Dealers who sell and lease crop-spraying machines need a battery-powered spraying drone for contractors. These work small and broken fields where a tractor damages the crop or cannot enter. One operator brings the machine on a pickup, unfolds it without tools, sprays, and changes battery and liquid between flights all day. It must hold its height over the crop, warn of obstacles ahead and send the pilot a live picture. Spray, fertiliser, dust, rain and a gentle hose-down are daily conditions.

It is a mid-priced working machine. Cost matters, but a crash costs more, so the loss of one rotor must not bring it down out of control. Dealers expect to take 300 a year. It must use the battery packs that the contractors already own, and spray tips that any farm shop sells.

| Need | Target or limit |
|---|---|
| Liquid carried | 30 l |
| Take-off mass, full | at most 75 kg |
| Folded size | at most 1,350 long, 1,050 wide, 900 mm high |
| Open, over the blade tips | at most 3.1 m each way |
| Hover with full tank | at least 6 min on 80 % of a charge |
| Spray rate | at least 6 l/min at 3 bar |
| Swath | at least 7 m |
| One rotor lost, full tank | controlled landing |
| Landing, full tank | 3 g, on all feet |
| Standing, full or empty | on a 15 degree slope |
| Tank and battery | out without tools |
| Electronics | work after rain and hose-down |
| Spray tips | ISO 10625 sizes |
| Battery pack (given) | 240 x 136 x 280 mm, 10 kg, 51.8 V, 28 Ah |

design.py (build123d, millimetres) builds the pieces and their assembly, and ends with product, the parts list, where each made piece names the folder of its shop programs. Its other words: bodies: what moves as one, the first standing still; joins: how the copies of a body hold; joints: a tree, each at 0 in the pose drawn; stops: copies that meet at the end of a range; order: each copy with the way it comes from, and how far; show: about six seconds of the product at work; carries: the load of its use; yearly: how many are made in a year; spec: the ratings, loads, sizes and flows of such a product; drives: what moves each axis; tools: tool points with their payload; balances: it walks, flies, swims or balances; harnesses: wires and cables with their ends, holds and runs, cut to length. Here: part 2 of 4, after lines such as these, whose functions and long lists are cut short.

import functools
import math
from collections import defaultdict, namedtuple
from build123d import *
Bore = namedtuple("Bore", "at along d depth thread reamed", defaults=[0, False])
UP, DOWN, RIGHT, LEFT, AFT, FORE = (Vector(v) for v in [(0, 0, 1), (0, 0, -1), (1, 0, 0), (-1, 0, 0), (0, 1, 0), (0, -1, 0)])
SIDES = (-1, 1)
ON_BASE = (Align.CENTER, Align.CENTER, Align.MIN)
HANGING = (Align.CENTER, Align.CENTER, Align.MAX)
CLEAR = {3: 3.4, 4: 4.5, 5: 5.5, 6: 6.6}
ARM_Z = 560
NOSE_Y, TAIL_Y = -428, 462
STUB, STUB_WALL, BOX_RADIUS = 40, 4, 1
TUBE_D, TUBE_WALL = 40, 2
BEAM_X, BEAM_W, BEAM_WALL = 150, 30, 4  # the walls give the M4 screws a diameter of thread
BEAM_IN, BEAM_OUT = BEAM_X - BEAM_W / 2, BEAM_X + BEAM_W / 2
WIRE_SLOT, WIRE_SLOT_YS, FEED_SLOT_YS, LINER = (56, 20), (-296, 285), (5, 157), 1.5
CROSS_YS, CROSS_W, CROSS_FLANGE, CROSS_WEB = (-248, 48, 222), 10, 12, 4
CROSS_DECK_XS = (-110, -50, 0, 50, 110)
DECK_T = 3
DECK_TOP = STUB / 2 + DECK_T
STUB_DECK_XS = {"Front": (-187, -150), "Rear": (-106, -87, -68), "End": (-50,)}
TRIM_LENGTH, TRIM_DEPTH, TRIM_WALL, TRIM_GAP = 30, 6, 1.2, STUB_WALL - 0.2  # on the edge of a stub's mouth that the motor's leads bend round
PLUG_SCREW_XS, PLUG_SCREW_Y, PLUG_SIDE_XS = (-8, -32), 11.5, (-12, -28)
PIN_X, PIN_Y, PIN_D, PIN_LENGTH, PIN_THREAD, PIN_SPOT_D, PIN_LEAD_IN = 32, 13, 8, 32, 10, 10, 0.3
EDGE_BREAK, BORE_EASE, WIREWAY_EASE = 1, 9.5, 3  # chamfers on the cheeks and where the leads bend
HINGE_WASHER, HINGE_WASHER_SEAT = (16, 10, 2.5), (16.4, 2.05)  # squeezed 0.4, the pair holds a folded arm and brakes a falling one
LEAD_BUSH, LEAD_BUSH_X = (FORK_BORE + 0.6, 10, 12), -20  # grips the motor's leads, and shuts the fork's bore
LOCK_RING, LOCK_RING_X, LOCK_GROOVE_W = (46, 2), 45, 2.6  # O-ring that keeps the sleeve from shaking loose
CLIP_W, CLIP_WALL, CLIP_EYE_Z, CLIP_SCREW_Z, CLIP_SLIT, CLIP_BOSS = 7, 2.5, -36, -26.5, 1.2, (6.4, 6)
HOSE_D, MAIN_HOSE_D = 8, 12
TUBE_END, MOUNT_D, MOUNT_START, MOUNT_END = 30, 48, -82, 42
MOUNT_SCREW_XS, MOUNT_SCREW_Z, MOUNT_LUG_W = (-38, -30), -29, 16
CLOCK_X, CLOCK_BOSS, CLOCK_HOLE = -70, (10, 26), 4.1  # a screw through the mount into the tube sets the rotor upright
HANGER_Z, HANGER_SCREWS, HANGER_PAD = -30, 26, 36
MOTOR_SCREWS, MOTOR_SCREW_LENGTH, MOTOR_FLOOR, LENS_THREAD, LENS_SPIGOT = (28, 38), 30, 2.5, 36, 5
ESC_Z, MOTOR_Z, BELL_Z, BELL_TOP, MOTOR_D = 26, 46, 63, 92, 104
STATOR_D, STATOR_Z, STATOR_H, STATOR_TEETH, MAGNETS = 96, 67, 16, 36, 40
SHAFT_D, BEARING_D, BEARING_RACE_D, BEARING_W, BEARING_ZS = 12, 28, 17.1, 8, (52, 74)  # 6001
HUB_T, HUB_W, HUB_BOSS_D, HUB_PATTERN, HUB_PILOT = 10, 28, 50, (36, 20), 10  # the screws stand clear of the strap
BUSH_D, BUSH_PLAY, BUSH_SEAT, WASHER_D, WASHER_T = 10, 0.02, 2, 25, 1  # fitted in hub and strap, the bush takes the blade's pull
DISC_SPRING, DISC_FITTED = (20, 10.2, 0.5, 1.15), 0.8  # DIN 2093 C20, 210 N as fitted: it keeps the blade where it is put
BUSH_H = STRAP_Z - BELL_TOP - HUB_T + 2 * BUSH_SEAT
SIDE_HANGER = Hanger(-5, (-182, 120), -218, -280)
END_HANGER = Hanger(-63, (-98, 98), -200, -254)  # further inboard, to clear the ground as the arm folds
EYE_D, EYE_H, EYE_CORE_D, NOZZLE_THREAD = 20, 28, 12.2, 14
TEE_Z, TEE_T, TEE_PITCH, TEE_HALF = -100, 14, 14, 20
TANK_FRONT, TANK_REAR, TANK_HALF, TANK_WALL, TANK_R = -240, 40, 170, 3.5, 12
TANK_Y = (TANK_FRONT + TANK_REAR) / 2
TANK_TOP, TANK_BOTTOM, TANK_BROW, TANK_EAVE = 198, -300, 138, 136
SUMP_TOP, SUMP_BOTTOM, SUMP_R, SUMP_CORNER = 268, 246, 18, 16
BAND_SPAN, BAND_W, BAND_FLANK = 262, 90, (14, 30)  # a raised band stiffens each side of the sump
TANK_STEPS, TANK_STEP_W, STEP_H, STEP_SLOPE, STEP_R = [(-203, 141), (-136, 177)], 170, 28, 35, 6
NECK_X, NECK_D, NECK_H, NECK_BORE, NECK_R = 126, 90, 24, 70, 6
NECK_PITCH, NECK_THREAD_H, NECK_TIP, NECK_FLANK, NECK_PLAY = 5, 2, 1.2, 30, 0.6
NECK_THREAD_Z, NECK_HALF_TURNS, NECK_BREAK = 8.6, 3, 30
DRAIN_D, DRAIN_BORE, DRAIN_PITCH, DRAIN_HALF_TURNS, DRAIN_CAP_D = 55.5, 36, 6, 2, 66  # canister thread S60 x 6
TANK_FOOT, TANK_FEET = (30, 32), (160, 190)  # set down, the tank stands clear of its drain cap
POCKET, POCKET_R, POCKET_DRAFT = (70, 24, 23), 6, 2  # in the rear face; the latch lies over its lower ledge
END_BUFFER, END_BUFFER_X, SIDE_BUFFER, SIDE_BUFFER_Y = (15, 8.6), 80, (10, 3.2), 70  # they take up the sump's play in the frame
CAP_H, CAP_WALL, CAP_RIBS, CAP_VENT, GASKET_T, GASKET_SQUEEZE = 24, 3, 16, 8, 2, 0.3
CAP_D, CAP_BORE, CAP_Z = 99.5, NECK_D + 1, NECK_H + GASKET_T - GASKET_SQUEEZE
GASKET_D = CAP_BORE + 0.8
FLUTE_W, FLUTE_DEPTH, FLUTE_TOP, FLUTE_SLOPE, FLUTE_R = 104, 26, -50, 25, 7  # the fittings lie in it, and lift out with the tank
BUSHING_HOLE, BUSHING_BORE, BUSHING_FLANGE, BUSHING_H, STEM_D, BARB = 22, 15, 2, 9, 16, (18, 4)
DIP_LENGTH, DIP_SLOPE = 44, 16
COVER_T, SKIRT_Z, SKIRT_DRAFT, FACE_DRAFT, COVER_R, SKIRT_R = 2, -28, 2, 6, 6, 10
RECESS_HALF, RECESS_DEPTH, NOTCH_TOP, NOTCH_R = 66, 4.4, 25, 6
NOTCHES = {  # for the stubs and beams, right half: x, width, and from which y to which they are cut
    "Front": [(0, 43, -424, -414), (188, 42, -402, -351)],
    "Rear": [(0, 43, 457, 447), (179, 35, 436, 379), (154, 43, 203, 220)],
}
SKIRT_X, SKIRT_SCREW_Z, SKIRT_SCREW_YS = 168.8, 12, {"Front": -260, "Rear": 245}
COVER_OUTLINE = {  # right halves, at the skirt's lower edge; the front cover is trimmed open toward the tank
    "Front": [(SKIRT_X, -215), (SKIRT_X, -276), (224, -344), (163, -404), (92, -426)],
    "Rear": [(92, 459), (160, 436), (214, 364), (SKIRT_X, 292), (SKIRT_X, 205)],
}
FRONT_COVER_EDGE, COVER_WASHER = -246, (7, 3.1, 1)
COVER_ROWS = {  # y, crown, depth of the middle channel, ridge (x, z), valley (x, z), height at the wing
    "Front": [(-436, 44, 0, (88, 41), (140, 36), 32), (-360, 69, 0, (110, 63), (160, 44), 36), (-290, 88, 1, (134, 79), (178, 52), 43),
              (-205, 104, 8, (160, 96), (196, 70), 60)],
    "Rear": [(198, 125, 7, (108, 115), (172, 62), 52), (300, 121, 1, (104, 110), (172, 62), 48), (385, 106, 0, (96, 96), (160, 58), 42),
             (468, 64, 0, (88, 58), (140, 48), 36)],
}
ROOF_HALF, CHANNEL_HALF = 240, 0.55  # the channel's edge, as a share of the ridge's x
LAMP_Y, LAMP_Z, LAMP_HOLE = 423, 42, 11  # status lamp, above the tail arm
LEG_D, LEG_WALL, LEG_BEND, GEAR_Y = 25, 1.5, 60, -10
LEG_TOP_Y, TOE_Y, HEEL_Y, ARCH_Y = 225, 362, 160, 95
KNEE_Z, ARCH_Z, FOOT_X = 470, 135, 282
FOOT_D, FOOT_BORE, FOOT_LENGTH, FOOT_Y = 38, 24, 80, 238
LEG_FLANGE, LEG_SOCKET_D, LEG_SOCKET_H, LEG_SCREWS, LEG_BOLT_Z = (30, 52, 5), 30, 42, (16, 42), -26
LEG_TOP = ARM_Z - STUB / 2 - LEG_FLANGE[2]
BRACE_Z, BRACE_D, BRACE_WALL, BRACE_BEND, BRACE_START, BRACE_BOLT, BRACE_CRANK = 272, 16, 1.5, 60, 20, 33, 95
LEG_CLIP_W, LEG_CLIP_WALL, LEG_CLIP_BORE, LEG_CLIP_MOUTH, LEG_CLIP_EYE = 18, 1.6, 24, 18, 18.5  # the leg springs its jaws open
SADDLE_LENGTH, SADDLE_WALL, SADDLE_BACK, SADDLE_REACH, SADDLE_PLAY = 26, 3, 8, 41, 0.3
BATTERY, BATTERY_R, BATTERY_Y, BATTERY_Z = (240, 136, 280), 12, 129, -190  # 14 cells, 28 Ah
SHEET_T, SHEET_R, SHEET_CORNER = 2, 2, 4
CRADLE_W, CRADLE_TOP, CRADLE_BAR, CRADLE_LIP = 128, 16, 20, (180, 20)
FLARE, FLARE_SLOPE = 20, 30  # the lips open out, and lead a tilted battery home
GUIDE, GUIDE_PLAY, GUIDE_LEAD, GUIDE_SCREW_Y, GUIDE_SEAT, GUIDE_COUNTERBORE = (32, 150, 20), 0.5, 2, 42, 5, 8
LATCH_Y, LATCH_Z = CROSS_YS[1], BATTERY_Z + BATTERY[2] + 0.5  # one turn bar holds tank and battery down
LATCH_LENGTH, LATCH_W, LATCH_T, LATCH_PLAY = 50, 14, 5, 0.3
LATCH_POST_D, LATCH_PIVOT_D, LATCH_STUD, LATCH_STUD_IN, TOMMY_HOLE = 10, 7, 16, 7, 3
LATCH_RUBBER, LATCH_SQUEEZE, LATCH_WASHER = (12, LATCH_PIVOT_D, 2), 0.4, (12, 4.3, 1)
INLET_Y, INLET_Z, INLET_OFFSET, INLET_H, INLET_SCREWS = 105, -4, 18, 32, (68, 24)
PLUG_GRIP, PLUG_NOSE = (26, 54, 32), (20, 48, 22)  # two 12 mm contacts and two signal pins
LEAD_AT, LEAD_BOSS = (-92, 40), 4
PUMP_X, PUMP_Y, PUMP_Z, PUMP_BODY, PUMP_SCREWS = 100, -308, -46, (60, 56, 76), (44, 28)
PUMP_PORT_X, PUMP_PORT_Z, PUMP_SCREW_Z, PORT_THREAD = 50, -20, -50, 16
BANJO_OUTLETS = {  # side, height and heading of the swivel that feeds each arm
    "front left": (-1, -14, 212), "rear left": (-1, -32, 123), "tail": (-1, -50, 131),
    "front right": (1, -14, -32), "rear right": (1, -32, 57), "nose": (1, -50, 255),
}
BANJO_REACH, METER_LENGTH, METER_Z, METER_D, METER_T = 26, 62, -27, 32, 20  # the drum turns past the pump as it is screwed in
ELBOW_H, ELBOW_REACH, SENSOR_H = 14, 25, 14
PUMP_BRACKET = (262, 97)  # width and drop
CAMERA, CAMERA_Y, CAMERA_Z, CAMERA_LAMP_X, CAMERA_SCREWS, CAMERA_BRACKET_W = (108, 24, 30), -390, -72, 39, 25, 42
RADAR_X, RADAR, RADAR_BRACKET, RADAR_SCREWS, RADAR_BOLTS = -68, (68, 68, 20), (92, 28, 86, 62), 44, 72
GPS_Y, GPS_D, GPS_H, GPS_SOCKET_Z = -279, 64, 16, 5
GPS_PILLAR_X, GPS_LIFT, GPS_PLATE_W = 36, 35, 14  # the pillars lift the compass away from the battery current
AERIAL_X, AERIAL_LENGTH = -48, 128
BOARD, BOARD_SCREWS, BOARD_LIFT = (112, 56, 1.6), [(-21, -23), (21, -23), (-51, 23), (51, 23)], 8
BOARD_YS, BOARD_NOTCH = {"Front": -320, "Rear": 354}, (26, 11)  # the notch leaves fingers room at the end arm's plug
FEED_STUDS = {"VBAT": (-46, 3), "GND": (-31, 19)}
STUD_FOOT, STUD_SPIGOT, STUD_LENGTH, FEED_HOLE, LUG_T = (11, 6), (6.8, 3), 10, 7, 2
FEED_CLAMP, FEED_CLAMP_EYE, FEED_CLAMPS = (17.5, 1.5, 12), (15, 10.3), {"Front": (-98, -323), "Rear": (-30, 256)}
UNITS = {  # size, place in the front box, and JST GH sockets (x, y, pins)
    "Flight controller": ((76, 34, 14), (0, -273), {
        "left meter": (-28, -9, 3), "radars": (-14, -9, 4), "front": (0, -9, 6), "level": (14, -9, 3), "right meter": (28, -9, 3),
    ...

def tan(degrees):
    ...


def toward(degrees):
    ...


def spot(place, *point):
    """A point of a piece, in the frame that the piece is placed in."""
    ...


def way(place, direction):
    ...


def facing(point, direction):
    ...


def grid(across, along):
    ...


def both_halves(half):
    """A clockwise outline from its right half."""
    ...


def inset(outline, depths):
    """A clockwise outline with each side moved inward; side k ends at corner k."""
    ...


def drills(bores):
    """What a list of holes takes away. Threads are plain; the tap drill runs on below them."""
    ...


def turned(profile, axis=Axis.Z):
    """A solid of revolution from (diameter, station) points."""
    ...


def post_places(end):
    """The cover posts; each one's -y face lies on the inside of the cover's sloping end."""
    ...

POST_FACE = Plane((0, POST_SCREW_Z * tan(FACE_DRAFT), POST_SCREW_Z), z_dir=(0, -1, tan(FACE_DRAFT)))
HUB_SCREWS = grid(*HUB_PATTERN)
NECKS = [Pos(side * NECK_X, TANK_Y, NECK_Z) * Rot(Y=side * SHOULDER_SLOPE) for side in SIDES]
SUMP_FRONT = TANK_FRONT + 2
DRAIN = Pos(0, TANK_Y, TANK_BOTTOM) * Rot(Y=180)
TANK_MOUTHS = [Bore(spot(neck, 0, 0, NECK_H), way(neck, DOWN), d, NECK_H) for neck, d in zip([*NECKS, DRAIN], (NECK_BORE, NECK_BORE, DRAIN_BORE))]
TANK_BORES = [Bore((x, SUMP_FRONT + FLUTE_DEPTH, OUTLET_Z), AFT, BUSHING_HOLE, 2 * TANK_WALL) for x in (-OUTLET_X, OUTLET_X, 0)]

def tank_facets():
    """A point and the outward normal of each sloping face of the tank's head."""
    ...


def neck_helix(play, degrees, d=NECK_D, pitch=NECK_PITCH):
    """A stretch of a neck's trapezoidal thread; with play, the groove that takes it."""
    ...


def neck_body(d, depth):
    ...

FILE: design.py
@functools.cache
def tank_body(depth):
    """The tank's skin as a solid, or what lies that deep under it."""
    radius, flare = TANK_R - depth, STEP_H * tan(STEP_SLOPE) + depth * math.hypot(1, tan(STEP_SLOPE))
    wide, high, deep = POCKET
    with BuildPart() as pocket:
        with BuildSketch(Plane.XZ.offset(deep - POCKET_R - TANK_REAR)):
            with Locations((0, LATCH_Z + high / 2)):
                Rectangle(wide - 2 * POCKET_R, high - 2 * POCKET_R)
        extrude(amount=-deep, taper=-POCKET_DRAFT)
        offset(amount=POCKET_R + depth)
    with BuildPart() as head:
        with Locations((0, TANK_Y, STUB / 2 + TANK_R)):
            Box(2 * (TANK_HALF - TANK_R), TANK_REAR - TANK_FRONT - 2 * TANK_R, TANK_TOP - STUB / 2 - 2 * TANK_R, align=ON_BASE)
        for point, normal in tank_facets():
            split(bisect_by=Plane(point, z_dir=normal).offset(-TANK_R), keep=Keep.BOTTOM)
        offset(amount=radius)
        add(pocket.part, mode=Mode.SUBTRACT)
        fillet(head.edges(Select.NEW), POCKET_R - depth)
    with BuildPart() as flute:  # the hollow down the sump's front
        with BuildSketch(Plane.XZ.offset(FLUTE_R - SUMP_FRONT - FLUTE_DEPTH)):
            with Locations((0, FLUTE_TOP)):
                Rectangle(FLUTE_W, -TANK_BOTTOM, align=(Align.CENTER, Align.MAX))
        extrude(amount=2 * FLUTE_DEPTH, taper=-FLUTE_SLOPE)
        offset(amount=FLUTE_R + depth)
    with BuildPart() as bands:
        (rise, run), crest = BAND_FLANK, BAND_SPAN / 2 - SUMP_R
        with BuildSketch(Plane((0, TANK_Y, TANK_BOTTOM + SUMP_R))):
            Polygon(*both_halves([(crest - rise, -BAND_W / 2 - run), (crest, -BAND_W / 2), (crest, BAND_W / 2), (crest - rise, BAND_W / 2 + run)]))
        extrude(amount=-TANK_BOTTOM - SUMP_R)
        offset(amount=SUMP_R - depth)
    with BuildPart() as sump:
        with BuildSketch(Plane.XZ.offset(-TANK_Y)):
            Polygon(*reversed(both_halves([(SUMP_TOP / 2 - SUMP_R, STUB + SUMP_R), (SUMP_BOTTOM / 2 - SUMP_R, TANK_BOTTOM + SUMP_R)])), align=None)
        extrude(amount=TANK_Y - SUMP_FRONT - SUMP_R, both=True)
        chamfer(sump.edges().filter_by(lambda e: abs(e.tangent_at().Z) > 0.9), SUMP_CORNER)
        offset(amount=SUMP_R - depth)
        add(flute.part, mode=Mode.SUBTRACT)
        fillet(sump.edges(Select.NEW), FLUTE_R - depth)
        add(bands.part)
    with BuildPart() as step:  # the hollow of one step in the brow
        with BuildSketch(Plane.XY.offset(STEP_H)):
            with Locations((0, -STEP_H)):
                RectangleRounded(TANK_STEP_W + 2 * flare, 2 * (STEP_H + flare), 2 * STEP_R + flare)
        extrude(amount=-STEP_H - depth, taper=STEP_SLOPE)
        fillet(step.edges().group_by(Axis.Z)[0], STEP_R + depth)
    filler, drain = neck_body(NECK_D, depth), neck_body(DRAIN_D, depth)
    with BuildPart() as body:
        add([head.part, sump.part])
        if depth:  # the wall rounds off over the ledges that rest on the beams
            waist = sump.part.intersect(Plane.XY.offset(STUB / 2 + 0.4 * depth)).face()
            add(extrude(waist, amount=depth, dir=UP, taper=-45,
                        mode=Mode.PRIVATE) & block((-TANK_HALF, TANK_HALF), (TANK_FRONT + 32, TANK_REAR - 32), (0, STUB)))
        with Locations([(0, y, z) for y, z in TANK_STEPS]):
            add(step.part, mode=Mode.SUBTRACT)
        with Locations(NECKS):
            add(filler)
        with Locations(DRAIN):
            add(drain)
        if not depth:  # the threads are broken at the parting line
            for places, d, pitch, count in ((NECKS, NECK_D, NECK_PITCH, NECK_HALF_TURNS), ([DRAIN], DRAIN_D, DRAIN_PITCH, DRAIN_HALF_TURNS)):
                half_turns = [Pos(Z=NECK_THREAD_Z + k * pitch / 2) * Rot(Z=180 * k) for k in range(count)]
                add([place * half * neck_helix(0, 180 - NECK_BREAK, d, pitch) for place in places for half in half_turns])
    return body.part


def make_tank():
    skin, room = tank_body(0), tank_body(TANK_WALL)
    with BuildPart() as tank:
        add(skin)
        add(room, mode=Mode.SUBTRACT)
        add(drills(TANK_MOUTHS + TANK_BORES), mode=Mode.SUBTRACT)
    return tank.part


def make_tank_foot():
    with BuildPart() as foot:
        Cylinder(TANK_FOOT[0] / 2, TANK_FOOT[1], align=ON_BASE)
    return foot.part


CAP_RIM, CAP_THREAD_END = CAP_WALL - CAP_H, NECK_THREAD_Z - CAP_Z + 2 * NECK_PITCH
CAP_INSIDE = [(0, 0), (CAP_BORE, 0), (CAP_BORE + 0.38, CAP_RIM + 1), (CAP_BORE + 1.6, CAP_RIM)]


def cap_moulding():
    with BuildPart() as cap:
        add(turned([*CAP_INSIDE, (CAP_D, CAP_RIM), (CAP_D - 1, CAP_WALL - 1.5), (CAP_D - 4, CAP_WALL), (0, CAP_WALL)]))
        with BuildSketch(Plane.XY.offset(CAP_RIM)):  # grip ribs
            with PolarLocations(CAP_D / 2 + 0.4, CAP_RIBS):
                Rectangle(4, 4)
        extrude(amount=CAP_H - 3, taper=1)
        Hole(CAP_VENT / 2)
    return cap.part


def make_filler_cap():
    with BuildPart() as cap:
        add(cap_moulding())
        add([Pos(Z=CAP_THREAD_END - turn * NECK_PITCH) * neck_helix(NECK_PLAY, 360) for turn in range(1, 5)], mode=Mode.SUBTRACT)
    return cap.part


def make_cap_gasket():
    with BuildPart() as gasket:
        Cylinder(GASKET_D / 2, GASKET_T, align=ON_BASE)
        Hole(NECK_BORE / 2)
    return gasket.part


# ---------------------------------------------------------------- covers

def roof_section(row, depth):
    y, crown, channel, ridge, valley, wing = row
    edge = CHANNEL_HALF * ridge[0]
    brow = crown - (crown - ridge[1]) * CHANNEL_HALF ** 2
    half = [(ROOF_HALF, wing), valley, ridge, (edge + 8, brow - 1), (edge - 8, brow - channel), (edge / 3, crown - channel)]
    corners = inset(both_halves(half)[::-1], [0] + [depth] * (2 * len(half) - 1))
    corners = [Vector(x, y, z) for x, z in corners]
    poles = [corners[0], *(a + (b - a) * share for a, b in zip(corners, corners[1:]) for share in (0.3, 0.7, 1))]
    spans = len(poles) - 3
    curve = Edge.make_bspline(poles, [0] * 3 + list(range(spans + 1)) + [spans] * 3, 3)
    feet = [Vector(p.X, y, 2 * SKIRT_Z) for p in (corners[-1], corners[0])]
    return Wire([curve, *Wire.make_polygon([corners[-1], *feet, corners[0]], close=False).edges()])


@functools.cache
def cover_body(end, depth):
    """A cover's skin as a solid, or what lies that deep under it. It runs on below the skirt's edge."""
    outline = both_halves(COVER_OUTLINE[end])
    face_y = max((y for _, y in outline), key=abs)
    drafts = [FACE_DRAFT if a[1] == b[1] == face_y else SKIRT_DRAFT for a, b in zip(outline[-1:] + outline, outline)]
    low, high = ([(x, y, SKIRT_Z + rise) for x, y in inset(outline, [depth * math.hypot(1, tan(a)) + rise * tan(a) for a in drafts])]
                 for rise in (-10, 170))
    walls = [(low[k - 1], low[k], high[k], high[k - 1]) for k in range(len(outline))]
    roof = Solid.make_loft([roof_section(row, depth) for row in COVER_ROWS[end]])
    inward = -math.copysign(1, face_y)
    panel = Plane((0, face_y + inward * (RECESS_DEPTH + depth), SKIRT_Z), x_dir=LEFT * inward, z_dir=(0, inward * tan(SKIRT_DRAFT), 1))

    def kept(edge):
        return not FRONT_COVER_EDGE < edge.center().Y < 0

    with BuildPart() as body:
        add(Solid(Shell([Face(Wire.make_polygon(corners)) for corners in (low, high, *walls)])))
        fillet(body.edges().filter_by(kept).filter_by(lambda e: abs(e.tangent_at().Z) > 0.5), SKIRT_R - depth)
        add(roof, mode=Mode.INTERSECT)
        fillet(max(body.faces(), key=lambda f: f.area * f.normal_at().Z).edges().filter_by(kept), COVER_R - depth)
        with BuildSketch(panel):  # recessed panel round the end arm
            Trapezoid(2 * (RECESS_HALF - RECESS_DEPTH) + depth, 2 * RECESS_DEPTH, 135, align=(Align.CENTER, Align.MIN))
        extrude(amount=100, both=True, mode=Mode.SUBTRACT)
    return body.part


def cover_screws(end):
    """The planes on which the heads of a cover's screws bear."""
    x = SKIRT_X - (SKIRT_SCREW_Z - 3 - SKIRT_Z) * tan(SKIRT_DRAFT)
    return [place * POST_FACE.offset(COVER_T).location for place in post_places(end)] + [facing((side * x, SKIRT_SCREW_YS[end], SKIRT_SCREW_Z), RIGHT * side) for side in SIDES]


def cover_bores(end):
    bores = [Bore(spot(seat, UP), way(seat, DOWN), CLEAR[3] + 0.4, COVER_T + 3) for seat in cover_screws(end)]
    return bores + [Bore((0, TAIL_Y, LAMP_Z), FORE, LAMP_HOLE, 15)] * (end == "Rear")


def cover_notches(end):
    return sorted({(side * x, *rest) for x, *rest in NOTCHES[end] for side in SIDES})


def cover(end):
    (foot, *skin), (mouth, *lining) = (cover_body(end, depth).faces().sort_by(Axis.Z) for depth in (0, COVER_T))
    rim = Face(foot.outer_wire(), [mouth.outer_wire()])
    with BuildPart() as shell:
        add(Solid(Shell([*skin, *lining, rim])))
        split(bisect_by=Plane.XY.offset(SKIRT_Z))
        if end == "Front":
            split(bisect_by=Plane.XZ.offset(-FRONT_COVER_EDGE))
        for x, width, start, stop in cover_notches(end):
            with BuildSketch(Plane.XZ.offset(-start)):
                with Locations((x, NOTCH_TOP)):
                    RectangleRounded(width, 2 * STUB, NOTCH_R, align=(Align.CENTER, Align.MAX))
            extrude(amount=start - stop, mode=Mode.SUBTRACT)
        add(drills(cover_bores(end)), mode=Mode.SUBTRACT)
    return shell.part


def make_front_cover():
    return cover("Front")


def make_rear_cover():
    return cover("Rear")


# ---------------------------------------------------------------- landing gear

def loop_corners():
    """The right loop's centre line, from the front socket to the rear one; x counts from the beam."""
    half = [(LEG_TOP_Y, LEG_TOP), (LEG_TOP_Y, KNEE_Z), (TOE_Y, FOOT_D / 2), (HEEL_Y, FOOT_D / 2), (ARCH_Y, ARCH_Z)]
    splay = (FOOT_X - BEAM_X) / (KNEE_Z - FOOT_D / 2)
    return [Vector(max(KNEE_Z - z, 0) * splay, -y, z) for y, z in both_halves(half)]


def leg_frame():
    """The plane of the two front legs, from the middle between their saddles; the right saddle's place in it."""
    knee, toe = (p + RIGHT * BEAM_X for p in loop_corners()[1:3])
    rise = (knee - toe).normalized()
    seat = knee - rise * (KNEE_Z - BRACE_Z) / rise.Z
    return Plane((0, seat.Y, seat.Z), x_dir=RIGHT, z_dir=RIGHT.cross(rise)).location, Pos(seat.X, 0) * Rot(Z=math.degrees(math.asin(-rise.X)))


LEG_PLANE, SADDLE_PLACE = leg_frame()
SADDLE_PLACES = [SADDLE_PLACE, Rot(Y=180) * SADDLE_PLACE]


def bent_tube(corners, d, wall, radius):
    with BuildPart() as tube:
        with BuildLine() as path:
            FilletPolyline(*corners, radius=radius)
        with BuildSketch(Plane(corners[0], z_dir=corners[1] - corners[0])):
            Circle(d / 2)
            Circle(d / 2 - wall, mode=Mode.SUBTRACT)
        sweep(path=path.wire())
    return tube.part


def loop_bores():
    seat = Pos(X=-BEAM_X) * LEG_PLANE * SADDLE_PLACE
    at, along = spot(seat, UP * LEG_D / 2), way(seat, DOWN)
    bores = [Bore((at.X, end * at.Y, at.Z), Vector(along.X, end * along.Y, along.Z), CLEAR[4], LEG_D + 1) for end in SIDES]
    return bores + [Bore((0, end * (LEG_TOP_Y + LEG_D / 2), ARM_Z - STUB / 2 + LEG_BOLT_Z), FORE * end, CLEAR[4], LEG_D + 1) for end in SIDES]


def make_landing_loop():
    with BuildPart() as loop:
        add(bent_tube(loop_corners(), LEG_D, LEG_WALL, LEG_BEND))
        add(drills(loop_bores()), mode=Mode.SUBTRACT)
    return loop.part


def brace_corners():
    right, left = ([spot(place, -x, 0) for x in (BRACE_START, BRACE_CRANK)] for place in SADDLE_PLACES)
    return right + left[::-1]


def brace_bores():
    plumb = way(LEG_PLANE.inverse(), DOWN)
    bores = [Bore(spot(place, -BRACE_BOLT, 0) + UP * BRACE_D / 2, DOWN, CLEAR[4], BRACE_D + 1) for place in SADDLE_PLACES]
    return bores + [Bore(Vector(RADAR_X + side * RADAR_BOLTS / 2, brace_corners()[1].Y) - plumb * BRACE_D / 2, plumb, CLEAR[4], BRACE_D + 1)
                    for side in SIDES]


def make_leg_brace():
    with BuildPart() as brace:
        add(bent_tube(brace_corners(), BRACE_D, BRACE_WALL, BRACE_BEND))
        add(drills(brace_bores()), mode=Mode.SUBTRACT)
    return brace.part


SADDLE_WIDE, SADDLE_NARROW = (d + SADDLE_PLAY + 2 * SADDLE_WALL for d in (LEG_D, BRACE_D))
SADDLE_BORES = [Bore((x, w / 2, 0), FORE, CLEAR[4], w + 1) for x, w in ((0, SADDLE_WIDE), (-BRACE_BOLT, SADDLE_NARROW))]


def saddle_section():
    """Two forks back to back: one straddles the leg, the other the brace."""
    with BuildSketch() as section:
        Circle(SADDLE_WIDE / 2)
        Rectangle(LEG_D, SADDLE_WIDE, align=(Align.MIN, Align.CENTER))
        Rectangle(SADDLE_REACH, SADDLE_NARROW, align=(Align.MAX, Align.CENTER))
        with Locations((LEG_D, 0)):
            SlotCenterToCenter(2 * LEG_D, LEG_D + SADDLE_PLAY, mode=Mode.SUBTRACT)
        with Locations((-SADDLE_WIDE / 2, 0)):
            RectangleRounded(SADDLE_REACH, BRACE_D + SADDLE_PLAY, 2, align=(Align.MAX, Align.CENTER), mode=Mode.SUBTRACT)
        split(bisect_by=Plane.YZ.offset(SADDLE_BACK), keep=Keep.BOTTOM)
    return section.sketch


def make_brace_saddle():
    with BuildPart() as saddle:
        extrude(saddle_section(), amount=SADDLE_LENGTH / 2, both=True)
        add(drills(SADDLE_BORES), mode=Mode.SUBTRACT)
    return saddle.part


LEG_SEAT_D = LEG_D + 0.2
LEG_SOCKET_BORES = [Bore((0, LEG_SOCKET_D / 2, LEG_BOLT_Z), FORE, CLEAR[4], LEG_SOCKET_D + 1)]


def make_leg_socket():
    with BuildPart() as socket:
        with BuildSketch():
            Rectangle(*LEG_FLANGE[:2])
            with Locations(grid(*LEG_SCREWS)):
                Circle(CLEAR[4] / 2, mode=Mode.SUBTRACT)
        extrude(amount=-LEG_FLANGE[2])
        with BuildSketch(Plane.XY.offset(-LEG_FLANGE[2])):
            Circle(LEG_SOCKET_D / 2)
            Circle(LEG_SEAT_D / 2, mode=Mode.SUBTRACT)
        extrude(amount=LEG_FLANGE[2] - LEG_SOCKET_H)
        chamfer(socket.edges().group_by(Axis.Z)[0].sort_by(SortBy.LENGTH)[0], EDGE_BREAK)
        add(drills(LEG_SOCKET_BORES), mode=Mode.SUBTRACT)
    return socket.part


def make_foot_sleeve():
    with BuildPart() as sleeve:
        Cylinder(FOOT_D / 2, FOOT_LENGTH)
        Hole(FOOT_BORE / 2)
    return sleeve.part


# ---------------------------------------------------------------- brackets

def angle_bracket(width, reach, drop, top_holes, leg_holes):
    """Bent sheet: the top lies under z = 0 and reaches to +y, the leg hangs behind y = 0. Holes are (x, y or z, d)."""
    with BuildPart() as bracket:
        with BuildSketch(Plane.YZ) as section:
            Polygon((0, 0), (0, -drop), (SHEET_T, -drop), (SHEET_T, -SHEET_T), (reach, -SHEET_T), (reach, 0), align=None)
            fillet(section.vertices().sort_by_distance((SHEET_T, -SHEET_T))[0], SHEET_R)
            fillet(section.vertices().sort_by_distance((0, 0))[0], SHEET_R + SHEET_T)
        extrude(amount=width / 2, both=True)
        fillet(bracket.edges().filter_by(Axis.Z).group_by(Axis.Y)[-1] + bracket.edges().filter_by(Axis.Y).group_by(Axis.Z)[0], SHEET_CORNER)
        add(drills([Bore((x, y, 0), DOWN, d, SHEET_T) for x, y, d in top_holes] + [Bore((x, 0, z), AFT, d, SHEET_T) for x, z, d in leg_holes]),
            mode=Mode.SUBTRACT)
    return bracket.part


PUMP_BACK = PUMP_Y + PUMP_BODY[1] / 2
PUMP_ANGLE = (PUMP_BRACKET[0], CROSS_YS[0] + CROSS_W / 2 - 0.5 - PUMP_BACK, PUMP_BRACKET[1], [(x, CROSS_YS[0] - PUMP_BACK, CLEAR[4]) for x in CROSS_DECK_XS],
              [(side * PUMP_X + x, DECK_TOP + PUMP_Z + PUMP_SCREW_Z + z, CLEAR[4]) for side in SIDES for x, z in grid(*PUMP_SCREWS)]
              + [(side * 34, -PUMP_BRACKET[1] / 2, 56) for side in SIDES])
CAMERA_SCREW_Y = NOSE_Y - STUB_DECK_XS["End"][0]
CAMERA_ANGLE = (CAMERA_BRACKET_W, CAMERA_SCREW_Y + 8 - CAMERA_Y, 10 - CAMERA_Z - DECK_TOP,
                [(side * PLUG_SCREW_Y, CAMERA_SCREW_Y - CAMERA_Y, CLEAR[4]) for side in SIDES],
                [(side * CAMERA_SCREWS / 2, CAMERA_Z + DECK_TOP, CLEAR[3]) for side in SIDES])
TERRAIN_Y, OBSTACLE_Z = RADAR_BRACKET[1] + 46, -RADAR[1] / 2 + 4
RADAR_ANGLE = (RADAR_BRACKET[0], *RADAR_BRACKET[2:],
               [(side * x / 2, y, CLEAR[d]) for side in SIDES for x, y, d in ((RADAR_BOLTS, RADAR_BRACKET[1], 4), (RADAR_SCREWS, TERRAIN_Y, 3))],
               [(side * RADAR_SCREWS / 2, OBSTACLE_Z, CLEAR[3]) for side in SIDES])


def make_pump_bracket():
    return angle_bracket(*PUMP_ANGLE)


def make_camera_bracket():
    return angle_bracket(*CAMERA_ANGLE)


def make_radar_bracket():
    return angle_bracket(*RADAR_ANGLE)


def channel(width, height):
    """The section of a bent U whose inside floor lies at 0."""
    with BuildSketch() as section:
        for grow, mode in ((SHEET_T, Mode.ADD), (0, Mode.SUBTRACT)):
            with Locations((0, height)):
                RectangleRounded(width + 2 * grow, 2 * (height + grow), SHEET_R + grow, mode=mode)
        split(bisect_by=Plane.XZ.offset(-height))
    return section.sketch


CRADLE_H, CRADLE_SPAN, CRADLE_BAY = CRADLE_TOP - BATTERY_Z, 2 * (BEAM_IN - SHEET_T), BATTERY[1] + 2 * SHEET_R
CRADLE_WINDOW = (CRADLE_W - 2 * CRADLE_BAR, CRADLE_H - 3 * CRADLE_BAR)
CRADLE_FLOOR_WINDOW = (CRADLE_SPAN - 4 * CRADLE_BAR, CRADLE_W - 2 * CRADLE_BAR)


def lip_flare():
    length, height = CRADLE_LIP
    edge = Pos(0, (CRADLE_BAY + SHEET_T) / 2, height) * Face.make_rect(length, SHEET_T)
    bend = Axis((0, CRADLE_BAY / 2 + SHEET_T + SHEET_R, height), LEFT)
    with BuildPart() as flare:
        revolve(edge, bend, FLARE_SLOPE)
        extrude(edge.rotate(bend, FLARE_SLOPE), amount=FLARE)
    return flare.part


def make_battery_cradle():
    flare = lip_flare()
    with BuildPart() as cradle:
        extrude(Plane.XZ * channel(CRADLE_SPAN, CRADLE_H), amount=CRADLE_W / 2, both=True)
        extrude(Plane.YZ * channel(CRADLE_BAY, CRADLE_LIP[1]), amount=CRADLE_LIP[0] / 2, both=True)
        with PolarLocations(0, 2):
            add(flare)
        with BuildSketch(Plane.YZ):
            with Locations((0, CRADLE_BAR + CRADLE_WINDOW[1] / 2)):
                RectangleRounded(*CRADLE_WINDOW, 2 * SHEET_CORNER)
            with Locations([(side * GUIDE_SCREW_Y, -BATTERY_Z) for side in SIDES]):
                Circle(CLEAR[4] / 2)
        extrude(amount=BEAM_X, both=True, mode=Mode.SUBTRACT)
        with BuildSketch():
            RectangleRounded(*CRADLE_FLOOR_WINDOW, 2 * SHEET_CORNER)
        extrude(amount=-SHEET_T, mode=Mode.SUBTRACT)
    return cradle.part


GUIDE_BACK, GUIDE_BAY = (CRADLE_SPAN - BATTERY[0]) / 2 - GUIDE_PLAY, BATTERY[1] + 2 * GUIDE_PLAY
GUIDE_BORES = [Bore((GUIDE[0], side * GUIDE_SCREW_Y, 0), LEFT, d, depth) for side in SIDES
               for d, depth in ((CLEAR[4], GUIDE[0] + 1), (GUIDE_COUNTERBORE, GUIDE[0] - GUIDE_SEAT))]


def make_battery_guide():
    """Its cheeks reach round two corners of the battery."""
    with BuildPart() as guide:
        with BuildSketch():
            Rectangle(*GUIDE[:2], align=(Align.MIN, Align.CENTER))
            with Locations((GUIDE_BACK, 0)):
                RectangleRounded(BATTERY[0], GUIDE_BAY, BATTERY_R, align=(Align.MIN, Align.CENTER), mode=Mode.SUBTRACT)
        extrude(amount=GUIDE[2] / 2, both=True)
        chamfer(guide.edges().group_by(Axis.Z)[-1].filter_by(lambda e: e.center().X > 1 and abs(e.center().Y) < GUIDE_BAY / 2 + 1), GUIDE_LEAD)
        add(drills(GUIDE_BORES), mode=Mode.SUBTRACT)
    return guide.part


LATCH_POST_H, LATCH_PIVOT_H = LATCH_Z - STUB / 2, LATCH_T + LATCH_RUBBER[2] - LATCH_SQUEEZE
LATCH_BORES = [Bore((0, 0, LATCH_PIVOT_H), DOWN, 4, 12, 9), Bore((0, 0, -LATCH_POST_H), UP, 4, 14, 11),
               Bore((LATCH_POST_D / 2, 0, -LATCH_POST_H / 2), LEFT, TOMMY_HOLE, LATCH_POST_D + 1)]


def make_latch_post():
    with BuildPart() as post:
        Cylinder(LATCH_POST_D / 2, LATCH_POST_H, align=HANGING)
        Cylinder(LATCH_PIVOT_D / 2, LATCH_PIVOT_H, align=ON_BASE)
        chamfer(post.edges().sort_by(Axis.Z)[-1], PIN_LEAD_IN)
        add(drills(LATCH_BORES), mode=Mode.SUBTRACT)
    return post.part


def make_latch_bar():
    with BuildPart() as bar:
        with BuildSketch():
            RectangleRounded(LATCH_W, LATCH_LENGTH, SHEET_CORNER)
            Circle((LATCH_PIVOT_D + LATCH_PLAY) / 2, mode=Mode.SUBTRACT)
        extrude(amount=LATCH_T)
    return bar.part


def make_receiver_plate():
    with BuildPart() as plate:
        with BuildSketch() as plan:
            SlotCenterToCenter(2 * GPS_PILLAR_X, GPS_PLATE_W)
            Circle(GPS_D / 2 - 8)
            fillet(plan.vertices().filter_by(lambda v: abs(v.X) < GPS_D / 2 and abs(v.Y) > 1), SHEET_CORNER)
            with Locations(both_halves([(GPS_PILLAR_X, 0)])):
                Circle(CLEAR[3] / 2, mode=Mode.SUBTRACT)
        extrude(amount=SHEET_T)
    return plate.part


BOARD_OUTLINE = both_halves([(BOARD_NOTCH[0] / 2, BOARD_NOTCH[1] - BOARD[1] / 2), (BOARD_NOTCH[0] / 2, -BOARD[1] / 2), *grid(*BOARD[:2])[2:]])


def make_distribution_board():
    with BuildPart() as board:
        with BuildSketch():
            Polygon(*BOARD_OUTLINE, align=None)
            with Locations(BOARD_SCREWS):
                Circle(1.6, mode=Mode.SUBTRACT)
            with Locations(*FEED_STUDS.values()):
                Circle(FEED_HOLE / 2, mode=Mode.SUBTRACT)
        extrude(amount=BOARD[2])
    return board.part


# ---------------------------------------------------------------- bought: power unit

def block(x, y, z):
    """A box between two values on each axis."""
    return Solid.make_box(x[1] - x[0], y[1] - y[0], z[1] - z[0], Plane((x[0], y[0], z[0])))


MOUNT_BORES = [Bore((kind.x + x, y, HANGER_Z), UP, 3, 9, 8) for kind in (SIDE_HANGER, END_HANGER) for x, y in grid(HANGER_SCREWS, HANGER_SCREWS)]
MOUNT_BORES += [Bore((x, -1, MOUNT_SCREW_Z), FORE, 3, MOUNT_LUG_W / 2, MOUNT_LUG_W / 2 - 1) for x in MOUNT_SCREW_XS]
MOUNT_BORES += [Bore((*at, ESC_Z), DOWN, 4, 10, 9) for at in grid(*MOTOR_SCREWS)] + [Bore((MOUNT_END, 0, 0), LEFT, LENS_THREAD, LENS_SPIGOT + 3, LENS_SPIGOT + 2)]
MOUNT_BORES += [Bore((CLOCK_X, CLOCK_BOSS[1], 0), FORE, 4, 7, 7)]
MOTOR_SCREW_BORES = [Bore((*at, ESC_Z), UP, CLEAR[4], MOTOR_Z + MOTOR_FLOOR - ESC_Z) for at in grid(*MOTOR_SCREWS)]


def make_motor_mount():
    with BuildPart() as mount:
        with BuildSketch(Plane.YZ.offset(MOUNT_START)):
            Circle(MOUNT_D / 2)
            Polygon((-18, 8), (18, 8), (26, ESC_Z - 3), (26, ESC_Z), (-26, ESC_Z), (-26, ESC_Z - 3), align=None)
        extrude(amount=MOUNT_END - MOUNT_START)
        with Locations([(kind.x, 0, HANGER_Z) for kind in (SIDE_HANGER, END_HANGER)]):
            Box(HANGER_PAD, HANGER_PAD, 20, align=ON_BASE)
        add(block((END_HANGER.x + HANGER_PAD / 2, SIDE_HANGER.x - HANGER_PAD / 2), (-MOUNT_LUG_W / 2, MOUNT_LUG_W / 2), (MOUNT_SCREW_Z - 5, -20)))
        add([block((x, x + 2), (-26, 26), (6, ESC_Z)) for x in range(-40, 40, 10)])  # cooling fins
        add(drills([Bore((CLOCK_X, 0, 0), AFT, *CLOCK_BOSS)]))
        with BuildSketch(Plane.YZ.offset(MOUNT_START)):
            Circle(TUBE_D / 2)
        extrude(amount=TUBE_END - MOUNT_START, mode=Mode.SUBTRACT)
        add(block((MOUNT_START, SIDE_HANGER.x), (-1, 1), (-40, 0)), mode=Mode.SUBTRACT)  # clamping slit
        add(drills(MOUNT_BORES + [Bore((x, 0, MOUNT_SCREW_Z), AFT, CLEAR[3], MOUNT_LUG_W / 2) for x in MOUNT_SCREW_XS]), mode=Mode.SUBTRACT)
    return mount.part


def make_speed_controller():
    with BuildPart() as case:
        add([block((MOUNT_START - 4, MOUNT_END), (-29, 29), (ESC_Z, MOTOR_Z)), block((MOUNT_START - 4, -57), (-29, 29), (ESC_Z, MOTOR_Z + 12))])
        fillet(case.edges().filter_by(Axis.Z).filter_by(lambda e: e.length > 15), 6)
        add([block((MOUNT_START - 4, -57), (y - 1.5, y + 1.5), (MOTOR_Z + 7, MOTOR_Z + 12)) for y in range(-18, 19, 6)], mode=Mode.SUBTRACT)
        add(drills(MOTOR_SCREW_BORES), mode=Mode.SUBTRACT)
    return case.part


def make_lamp_lens():
    with BuildPart() as lens:
        add(turned([(0, 20), (22, 20), (34, 16), (39, 9), (39, 0), (LENS_THREAD, 0), (LENS_THREAD, -LENS_SPIGOT), (31, -LENS_SPIGOT), (31, 8),
                    (28, 13), (20, 17), (0, 17)], Axis.X))
    return lens.part


def make_motor_base():
    low, high = BEARING_ZS
    with BuildPart() as base:
        add(turned([(BEARING_D, MOTOR_Z), (72, MOTOR_Z), (MOTOR_D, BELL_Z - 6), (MOTOR_D, BELL_Z - 1), (MOTOR_D - 4, BELL_Z - 1),
                    (MOTOR_D - 4, BELL_Z - 4.5), (70, MOTOR_Z + MOTOR_FLOOR),
                    (36, MOTOR_Z + MOTOR_FLOOR), (36, STATOR_Z), (34, STATOR_Z), (34, high + BEARING_W), (BEARING_D, high + BEARING_W),
                    (BEARING_D, high), (BEARING_D - 3, high),
                    (BEARING_D - 3, low + BEARING_W), (BEARING_D, low + BEARING_W)]))
        add(drills(MOTOR_SCREW_BORES), mode=Mode.SUBTRACT)
    return base.part


def make_motor_screw():
    return make_screw("ISO4762", 4, MOTOR_SCREW_LENGTH)


def make_motor_stator():
    with BuildPart() as stator:
        with BuildSketch(Plane.XY.offset(STATOR_Z)):
            Circle(35)
            Circle(31, mode=Mode.SUBTRACT)
            Circle(20)
            with PolarLocations(26, 6):
                Rectangle(14, 3)
            with PolarLocations(STATOR_D / 2 - 7, STATOR_TEETH):
                Rectangle(14, 3)
            Circle(17, mode=Mode.SUBTRACT)
        extrude(amount=STATOR_H)
    return stator.part


def make_motor_winding():
    with BuildPart() as winding:
        add(turned([(72, STATOR_Z - 3), (91, STATOR_Z - 3), (91, STATOR_Z + STATOR_H + 3), (72, STATOR_Z + STATOR_H + 3)]))
        with BuildSketch(Plane.XY.offset(STATOR_Z)):
            with PolarLocations(STATOR_D / 2 - 7, STATOR_TEETH):
                Rectangle(14, 3)
        extrude(amount=STATOR_H, mode=Mode.SUBTRACT)
    return winding.part


BELL_BORES = [Bore((*at, BELL_TOP), DOWN, 4, 7.8, 7.2) for at in HUB_SCREWS]


def make_motor_bell():
    low, top = BEARING_ZS[0], BEARING_ZS[1] + BEARING_W
    with BuildPart() as bell:
        add(turned([(0, low - 3), (16, low - 3), (16, low), (SHAFT_D, low), (SHAFT_D, top), (16, top), (16, top + 1.5), (50, top + 1.5),
                    (56, BELL_TOP - 2.5), (MOTOR_D - 3, BELL_TOP - 3.5),
                    (MOTOR_D - 3, BELL_Z), (MOTOR_D, BELL_Z), (MOTOR_D, BELL_TOP - 3), (MOTOR_D - 4, BELL_TOP - 1), (HUB_BOSS_D + 2, BELL_TOP),
                    (HUB_PILOT - 0.05, BELL_TOP), (HUB_PILOT - 0.05, BELL_TOP + 4), (HUB_PILOT - 1, BELL_TOP + 5), (0, BELL_TOP + 5)]))
        with BuildSketch(Plane.XY.offset(STATOR_Z)):
            with PolarLocations(STATOR_D / 2 + 1.7, MAGNETS):
                Rectangle(2.4, 6)
        extrude(amount=STATOR_H)
        add(drills(BELL_BORES), mode=Mode.SUBTRACT)
    return bell.part


def ring(outside, bore, height):
    with BuildPart() as annulus:
        Cylinder(outside / 2, height, align=ON_BASE)
        Hole(bore / 2)
    return annulus.part


def o_ring(bore, cord):
    with BuildPart() as rubber:
        Torus((bore + cord) / 2, cord / 2)
    return rubber.part


def make_lock_ring():
    return o_ring(*LOCK_RING)


def make_disc_spring():
    """At its free height, with the outer rim's top at z = 0."""
    outside, bore, thick, high = DISC_SPRING
    with BuildPart() as disc:
        add(turned([(outside, 0), (outside, -thick), (bore, -high), (bore, thick - high)]))
    return disc.part


def make_hinge_washer():
    return ring(*HINGE_WASHER)


def make_lead_bush():
    return ring(*LEAD_BUSH)


def make_blade_bush():
    with BuildPart() as bush:
        Cylinder((BUSH_D - BUSH_PLAY) / 2, BUSH_H, align=ON_BASE)
        chamfer(bush.edges().filter_by(GeomType.CIRCLE), PIN_LEAD_IN)
        Hole(3.1)
    return bush.part


def make_blade_washer():
    return ring(WASHER_D, BUSH_D + 0.2, WASHER_T)


# ---------------------------------------------------------------- bought: spraying

NOZZLE_STEM, NOZZLE_CAP_Z = EYE_H + 3, -50

def make_nozzle_body():
    with BuildPart() as body:
        add(turned([(0, NOZZLE_STEM), (11.5, NOZZLE_STEM), (11.5, EYE_H - 2), (NOZZLE_THREAD, EYE_H - 3), (NOZZLE_THREAD, 0), (15, 0), (15, -14),
                    (19, -16), (19, NOZZLE_CAP_Z - 9), (0, NOZZLE_CAP_Z - 9)]))
        with BuildSketch():
            RegularPolygon(9.8, 6)
        extrude(amount=-8)
        with Locations((0, 0, -24.5)):  # anti-drip and bleed valve
            add(turned([(0, 0), (16, 0), (16, 12), (30, 14), (30, 28), (24, 32), (12, 32), (12, 40), (0, 40)], Axis.X))
        Hole(2.5)
    return body.part


def make_nozzle_cap():
    with BuildPart() as cap:
        add(turned([(19, 0), (28, 0), (28, -13), (20, -17), (18, -23), (11, -23), (9, -30), (0, -30), (0, -9), (19, -9)]))
        add([block((-2, 2), sorted((side * 12, side * 19)), (-13, -1)) for side in SIDES])  # quarter-turn wings
        add(block((-6, 6), (-0.5, 0.5), (-30, -27)), mode=Mode.SUBTRACT)  # the slit spreads the fan across the flight path
        Hole(0.6)
    return cap.part


def make_hose_tee():
    """A push-in Y: the inlet points up, both outlets down."""
    with BuildPart() as tee:
        add(block((-TEE_PITCH, TEE_PITCH), (0, TEE_T), (-7, 7)))
        with Locations((0, TEE_T / 2, 0)):
            Cylinder(6.8, TEE_HALF, align=ON_BASE)
        with Locations([(side * TEE_PITCH / 2, TEE_T / 2, 0) for side in SIDES]):
            Cylinder(6.8, TEE_HALF, align=HANGING)
        ways = [Bore((0, TEE_T / 2, TEE_HALF), DOWN, 5, TEE_HALF - 4)] + [Bore((side * TEE_PITCH / 2, TEE_T / 2, -TEE_HALF), UP, 5, TEE_HALF + 4)
                                                                          for side in SIDES]
        add([block((-10, 10), (4, 10), (3, 6)), *drills(ways + [Bore((0, 0, 0), AFT, 3.1, TEE_T), Bore((0, TEE_T, 0), FORE, 5.7, 4)])],
            mode=Mode.SUBTRACT)
    return tee.part


def make_leg_clip():
    with BuildPart() as clip:
        with BuildSketch():
            Circle(LEG_CLIP_BORE / 2 + LEG_CLIP_WALL)
            Circle(LEG_CLIP_BORE / 2, mode=Mode.SUBTRACT)
            Rectangle(LEG_D, LEG_CLIP_MOUTH, align=(Align.MAX, Align.CENTER), mode=Mode.SUBTRACT)
        extrude(amount=LEG_CLIP_W / 2, both=True)
        with BuildSketch(Plane.XZ), Locations((LEG_CLIP_EYE, 0)):
            Circle(HOSE_D / 2 + LEG_CLIP_WALL)
            Circle(HOSE_D / 2, mode=Mode.SUBTRACT)
        extrude(amount=CLIP_W / 2, both=True)
    return clip.part


PUMP_PORT = PUMP_PORT_Z - 14
PUMP_BORES = [Bore((x, side * PUMP_BODY[1] / 2, PUMP_SCREW_Z + z), FORE * side, 4, 10, 9) for side in SIDES for x, z in grid(*PUMP_SCREWS)]
PUMP_BORES += [Bore((side * PUMP_PORT_X, 0, PUMP_PORT), UP, PORT_THREAD, 11, 10) for side in SIDES]


def make_pump():
    wide, deep, high = PUMP_BODY
    with BuildPart() as pump:
        with BuildSketch():
            RectangleRounded(wide, deep, 4)
        extrude(amount=-high)
        add(turned([(0, -high), (54, -high), (54, -high - 6), (66, -high - 12), (66, -high - 20), (62, -high - 21), (62, -117), (54, -123),
                    (0, -123)]))
        with Locations((0, 0, PUMP_PORT_Z + 4)):  # valve head with its two ports
            Cylinder(9, 2 * PUMP_PORT_X, rotation=(0, 90, 0))
        with Locations([(side * PUMP_PORT_X, 0, PUMP_PORT) for side in SIDES]):
            Cylinder(11, 30, align=ON_BASE)
            Cylinder(4.5, 24, align=ON_BASE, mode=Mode.SUBTRACT)
        with Locations((0, 0, PUMP_PORT_Z + 4)):
            Cylinder(4, 2 * PUMP_PORT_X, rotation=(0, 90, 0), mode=Mode.SUBTRACT)
        add(turned([(0, -44), (30, -44), (30, -64), (8.04, -64), (8.04, -92), (54, -92), (54, -113), (8.04, -113), (8.04, -120), (2, -120),
                    (2, -123), (0, -123)]), mode=Mode.SUBTRACT)
        add(drills(PUMP_BORES), mode=Mode.SUBTRACT)
    return pump.part


def make_pump_rotor():
    with BuildPart() as rotor:
        add(turned([(0, -46), (8, -46), (8, -92.1), (14, -92.1), (14, -94), (52, -94), (52, -111), (14, -111), (14, -112.9), (8, -112.9), (8, -119),
                    (0, -119)]))
        with Locations((1.5, 0, -54)):  # eccentric for the diaphragm
            Cylinder(11, 12)
    return rotor.part


def make_flow_meter():
    with BuildPart() as meter:
        add(turned([(0, 8), (PORT_THREAD, 8), (PORT_THREAD, 0), (20, 0), (20, -8), (16, -8), (16, -46), (20, -46), (20, -METER_LENGTH),
                    (0, -METER_LENGTH)]))
        with Locations((0, 0, METER_Z)):
            Cylinder(METER_D / 2, METER_T, rotation=(90, 0, 0))
        Hole(4)
    return meter.part


def banjo(side):
    """Three push-in swivels on one hollow bolt."""
    outlets = [(z, heading) for hand, z, heading in BANJO_OUTLETS.values() if hand == side]
    with BuildPart() as fitting:
        add(turned([(0, 8), (PORT_THREAD, 8), (PORT_THREAD, 0), (21, 0), (21, -60), (16, -60), (16, -65), (0, -65)]))
        add(drills([Bore((0, 0, z), toward(heading), 14, BANJO_REACH) for z, heading in outlets]))
        add(drills([Bore((0, 0, 8), DOWN, 8, 64)] + [Bore((0, 0, z), toward(heading), 5, BANJO_REACH) for z, heading in outlets]), mode=Mode.SUBTRACT)
    return fitting.part


def make_left_banjo():
    return banjo(-1)


def make_right_banjo():
    return banjo(1)


def make_tank_bushing():
    """A rubber top hat, its flange's top at z = 0; the stem squeezes its wall by a seventh."""
    outside, inside = -BUSHING_FLANGE, -BUSHING_FLANGE - TANK_WALL
    with BuildPart() as rubber:
        add(turned([(BUSHING_BORE, 0), (BUSHING_HOLE + 6, 0), (BUSHING_HOLE + 6, outside), (BUSHING_HOLE, outside), (BUSHING_HOLE, inside),
                    (BUSHING_HOLE + 2.5, inside), (BUSHING_HOLE - 1, -BUSHING_H), (BUSHING_BORE, -BUSHING_H)]))
    return rubber.part


STEM_LENGTH, DIP = BUSHING_H + BARB[1], DOWN.rotate(Axis.Y, DIP_SLOPE)
BARBED_STEM = [(14, -STEM_LENGTH), (BARB[0], -BUSHING_H), (STEM_D, -BUSHING_H), (STEM_D, 0), (24, 0), (24, 3)]


def make_tank_outlet():
    """An elbow whose valve shuts when the hose is pulled; its mesh tube dips to the tank's floor. Valve and mesh"""
    knee = DOWN * (STEM_LENGTH - 2)
    with BuildPart() as elbow:
        add(turned([(0, -STEM_LENGTH), *BARBED_STEM, (21, 3), (21, ELBOW_H + 11), (0, ELBOW_H + 11)]))
        add(drills([Bore((0, 0, ELBOW_H), RIGHT, 19, ELBOW_REACH), Bore(knee, DIP, 10, DIP_LENGTH)]))
        ways = [Bore(knee + DOWN, UP, 9, STEM_LENGTH + ELBOW_H + 4), Bore((0, 0, ELBOW_H), RIGHT, 8, ELBOW_REACH),
                Bore(knee - DIP, DIP, 8, DIP_LENGTH + 1)]
        add(drills(ways), mode=Mode.SUBTRACT)
    return elbow.part


def make_level_sensor():
    with BuildPart() as sensor:
        add(turned([(0, -STEM_LENGTH - 5), (10, -STEM_LENGTH), *BARBED_STEM, (12, 3), (12, SENSOR_H), (0, SENSOR_H)]))
    return sensor.part


def make_drain_cap():
    bore = DRAIN_D + 1
    with BuildPart() as cap:
        add(turned([(0, 0), (bore, 0), (bore, CAP_RIM + 1), (bore + 1.6, CAP_RIM), (DRAIN_CAP_D, CAP_RIM), (DRAIN_CAP_D, CAP_WALL - 1.5),
                    (DRAIN_CAP_D - 3, CAP_WALL), (0, CAP_WALL)]))
        with BuildSketch(Plane.XY.offset(CAP_RIM)):  # grip ribs
            with PolarLocations(DRAIN_CAP_D / 2, CAP_RIBS):
                Rectangle(2.4, 3)
        extrude(amount=CAP_H - 3)
        add([Pos(Z=NECK_THREAD_Z - CAP_Z - turn * DRAIN_PITCH) * neck_helix(NECK_PLAY, 360, DRAIN_D, DRAIN_PITCH) for turn in range(-1, 3)],
            mode=Mode.SUBTRACT)
    return cap.part


def make_drain_gasket():
    return ring(DRAIN_D + 1.8, DRAIN_BORE, GASKET_T)


def buffer(d, high):
    with BuildPart() as rubber:
        Cylinder(d / 2, high, align=ON_BASE)
        fillet(rubber.edges().sort_by(Axis.Z)[-1], high / 2)
    return rubber.part


def make_end_buffer():
    return buffer(*END_BUFFER)


def make_side_buffer():
    return buffer(*SIDE_BUFFER)


def make_vent_valve():
    with BuildPart() as valve:
        add(turned([(0, 2), (11, 1.6), (15, 0), (CAP_VENT, 0), (CAP_VENT, -CAP_WALL), (CAP_VENT + 2, -CAP_WALL), (CAP_VENT - 1, -CAP_WALL - 3),
                    (3, -CAP_WALL - 8), (0, -CAP_WALL - 8)]))
    return valve.part


# ---------------------------------------------------------------- bought: electrics

def make_battery():
    wide, deep, high = BATTERY
    with BuildPart() as pack:
        Box(wide, deep, high, align=ON_BASE)
        fillet(pack.edges().filter_by(Axis.Z), BATTERY_R)
        chamfer(pack.edges().group_by(Axis.Z)[-1] + pack.edges().group_by(Axis.Z)[0], 4)
        panels = [block((x - 48, x + 48), sorted((side * (deep / 2 - 2), side * deep)), (25, high - 60)) for x in (-53, 53) for side in SIDES]
        panels += [block(sorted((side * (wide / 2 - 2), side * wide)), (-42, 42), (25, high - 60)) for side in SIDES]
        with BuildSketch(Plane.XY.offset(16), Plane.XY.offset(high - 42)):  # seams of the foot and the lid
            Rectangle(wide + 2, deep + 2)
            RectangleRounded(wide - 2, deep - 2, BATTERY_R - 1, mode=Mode.SUBTRACT)
        extrude(amount=1.5, mode=Mode.SUBTRACT)
        add([*panels, block((-45, 45), (-52, -28), (high - 1, high))], mode=Mode.SUBTRACT)
        with BuildSketch(Plane.XZ):  # handle
            with Locations((0, high - 1)):
                Ellipse(80, 27)
                Ellipse(72, 22, mode=Mode.SUBTRACT)
        extrude(amount=12, both=True)
        add(drills([Bore((*LEAD_AT, high), UP, 34, LEAD_BOSS)]))
    return pack.part


def make_battery_inlet():
    """The origin lies in the middle of the mouth; the flange is on the +x side."""
    half, flange = PLUG_GRIP[1] / 2 + 2, INLET_SCREWS[0] / 2 + 5
    with BuildPart() as inlet:
        add([block((-INLET_OFFSET + 3, INLET_OFFSET), (-half, half), (-INLET_H, 0)),
             block((INLET_OFFSET - 3, INLET_OFFSET), (-flange, flange), (-INLET_Z - 17, 17 - INLET_Z))])
        Box(*PLUG_NOSE, align=HANGING, mode=Mode.SUBTRACT)
        add(block((-INLET_OFFSET, -INLET_OFFSET + 5), (10 - half, half - 10), (-18, -11)), mode=Mode.SUBTRACT)  # window of the holder
        add(drills([Bore((INLET_OFFSET, y, z - INLET_Z), LEFT, CLEAR[3], 3) for y, z in grid(*INLET_SCREWS)]), mode=Mode.SUBTRACT)
    return inlet.part


def make_battery_plug():
    with BuildPart() as plug:
        Box(*PLUG_GRIP, align=ON_BASE)
        fillet(plug.edges().filter_by(Axis.Z), 4)
        Box(PLUG_NOSE[0] + 0.04, PLUG_NOSE[1] - 0.2, PLUG_NOSE[2], align=HANGING)
    return plug.part


def make_feed_stud():
    """Its origin lies on the board's top; the spigot is soldered in."""
    (foot, high), (spigot, deep) = STUD_FOOT, STUD_SPIGOT
    with BuildPart() as stud:
        add(turned([(0, -deep), (spigot, -deep), (spigot, 0), (foot, 0), (foot, high), (5, high), (5, high + STUD_LENGTH), (0, high + STUD_LENGTH)]))
    return stud.part


def make_feed_clamp():
    """A P-clip round a bundle along x; its screw stands on the origin."""
    bore, wall, width = FEED_CLAMP
    with BuildPart() as clamp:
        with BuildSketch(Plane.YZ):
            with Locations((FEED_CLAMP_EYE[0], 0)):
                Rectangle(FEED_CLAMP_EYE[0] + width / 2, 2 * wall, align=(Align.MAX, Align.MIN))
            with Locations(FEED_CLAMP_EYE):
                Circle(bore / 2 + wall)
                Circle(bore / 2, mode=Mode.SUBTRACT)
        extrude(amount=width / 2, both=True)
        Hole(CLEAR[4] / 2)
    return clamp.part


def cased_unit(size, bores=()):
    with BuildPart() as unit:
        Box(*size, align=ON_BASE)
        fillet(unit.edges().filter_by(Axis.Z), 4)
        chamfer(unit.edges().group_by(Axis.Z)[-1], 1)
        if bores:
            add(drills(bores), mode=Mode.SUBTRACT)
    return unit.part


def socket_size(pins):
    """The mouth of a JST GH socket."""
    return 1.25 * pins + 1.6, 4.5, 3.2


def socketed_unit(name):
    size, _, sockets = UNITS[name]
    with BuildPart() as unit:
        add(cased_unit(size))
        for x, y, pins in sockets.values():
            with Locations((x, y, size[2])):
                Box(*socket_size(pins), align=HANGING, mode=Mode.SUBTRACT)
    return unit.part


RADAR_BORES = [Bore((side * RADAR_SCREWS / 2, 0, 0), UP, 3, 8, 7) for side in SIDES]
CAMERA_BORES = [Bore((side * CAMERA_SCREWS / 2, 0, 0), FORE, 3, 8, 7) for side in SIDES]


def make_camera():
    with BuildPart() as camera:
        with BuildSketch(Plane.XZ):
            SlotOverall(CAMERA[0], CAMERA[2])
        extrude(amount=CAMERA[1])
        add(drills([Bore((0, 0, 0), FORE, 18, CAMERA[1] + 6)]))
        add(drills(CAMERA_BORES), mode=Mode.SUBTRACT)
    return camera.part


def make_camera_lamp():
    with BuildPart() as glass:
        Cylinder(9, 2, align=ON_BASE)
        fillet(glass.edges().sort_by(Axis.Z)[-1], 1.2)
    return glass.part


def make_satellite_receiver():
    with BuildPart() as puck:
        add(turned([(0, 0), (GPS_D, 0), (GPS_D, GPS_H - 6), (GPS_D - 10, GPS_H - 1), (46, GPS_H - 1), (44, GPS_H), (0, GPS_H)]))
        with Locations(Plane.XZ.offset(GPS_D / 2) * Pos(Y=GPS_SOCKET_Z)):
            Box(*socket_size(4), align=HANGING, mode=Mode.SUBTRACT)
    return puck.part


def make_aerial():
    with BuildPart() as aerial:
        add(turned([(0, -STUB_WALL - 1), (6, -STUB_WALL - 1), (6, 0), (10, 0), (10, 28), (8, 32), (7, AERIAL_LENGTH - 2), (4, AERIAL_LENGTH),
                    (0, AERIAL_LENGTH)]))
    return aerial.part


def grommet(hole, flange, bore):
    """A rubber grommet in a deck whose top lies at z = 0; a small bore is pierced through its skin."""
    with BuildPart() as rubber:
        add(turned([(bore, 2), (flange - 2, 2), (flange, 1), (flange, 0), (hole, 0), (hole, -DECK_T), (hole + 3, -DECK_T), (hole, -DECK_T - 2),
                    (hole - 6, -DECK_T - 2), (hole - 6, -2), (bore, -2)]))
    return rubber.part


def make_slot_grommet():
    length, width = WIRE_SLOT
    with BuildPart() as rubber:
        for lip, z, height in ((2, 0, LINER), (0, -BEAM_WALL, BEAM_WALL), (0.8, -BEAM_WALL - LINER, LINER)):
            with BuildSketch(Plane.XY.offset(z)):
                SlotOverall(length + 2 * lip, width + 2 * lip)
                SlotOverall(length - 2 * LINER, width - 2 * LINER, mode=Mode.SUBTRACT)
            extrude(amount=height)
    return rubber.part


def make_edge_trim():
    with BuildPart() as trim:
        with BuildSketch():
            with Locations((-TRIM_WALL, 0)):
                RectangleRounded(TRIM_DEPTH + TRIM_WALL, TRIM_GAP + 2 * TRIM_WALL, 1, align=(Align.MIN, Align.CENTER))
            Rectangle(TRIM_DEPTH, TRIM_GAP, align=(Align.MIN, Align.CENTER), mode=Mode.SUBTRACT)
        extrude(amount=TRIM_LENGTH / 2, both=True)
    return trim.part
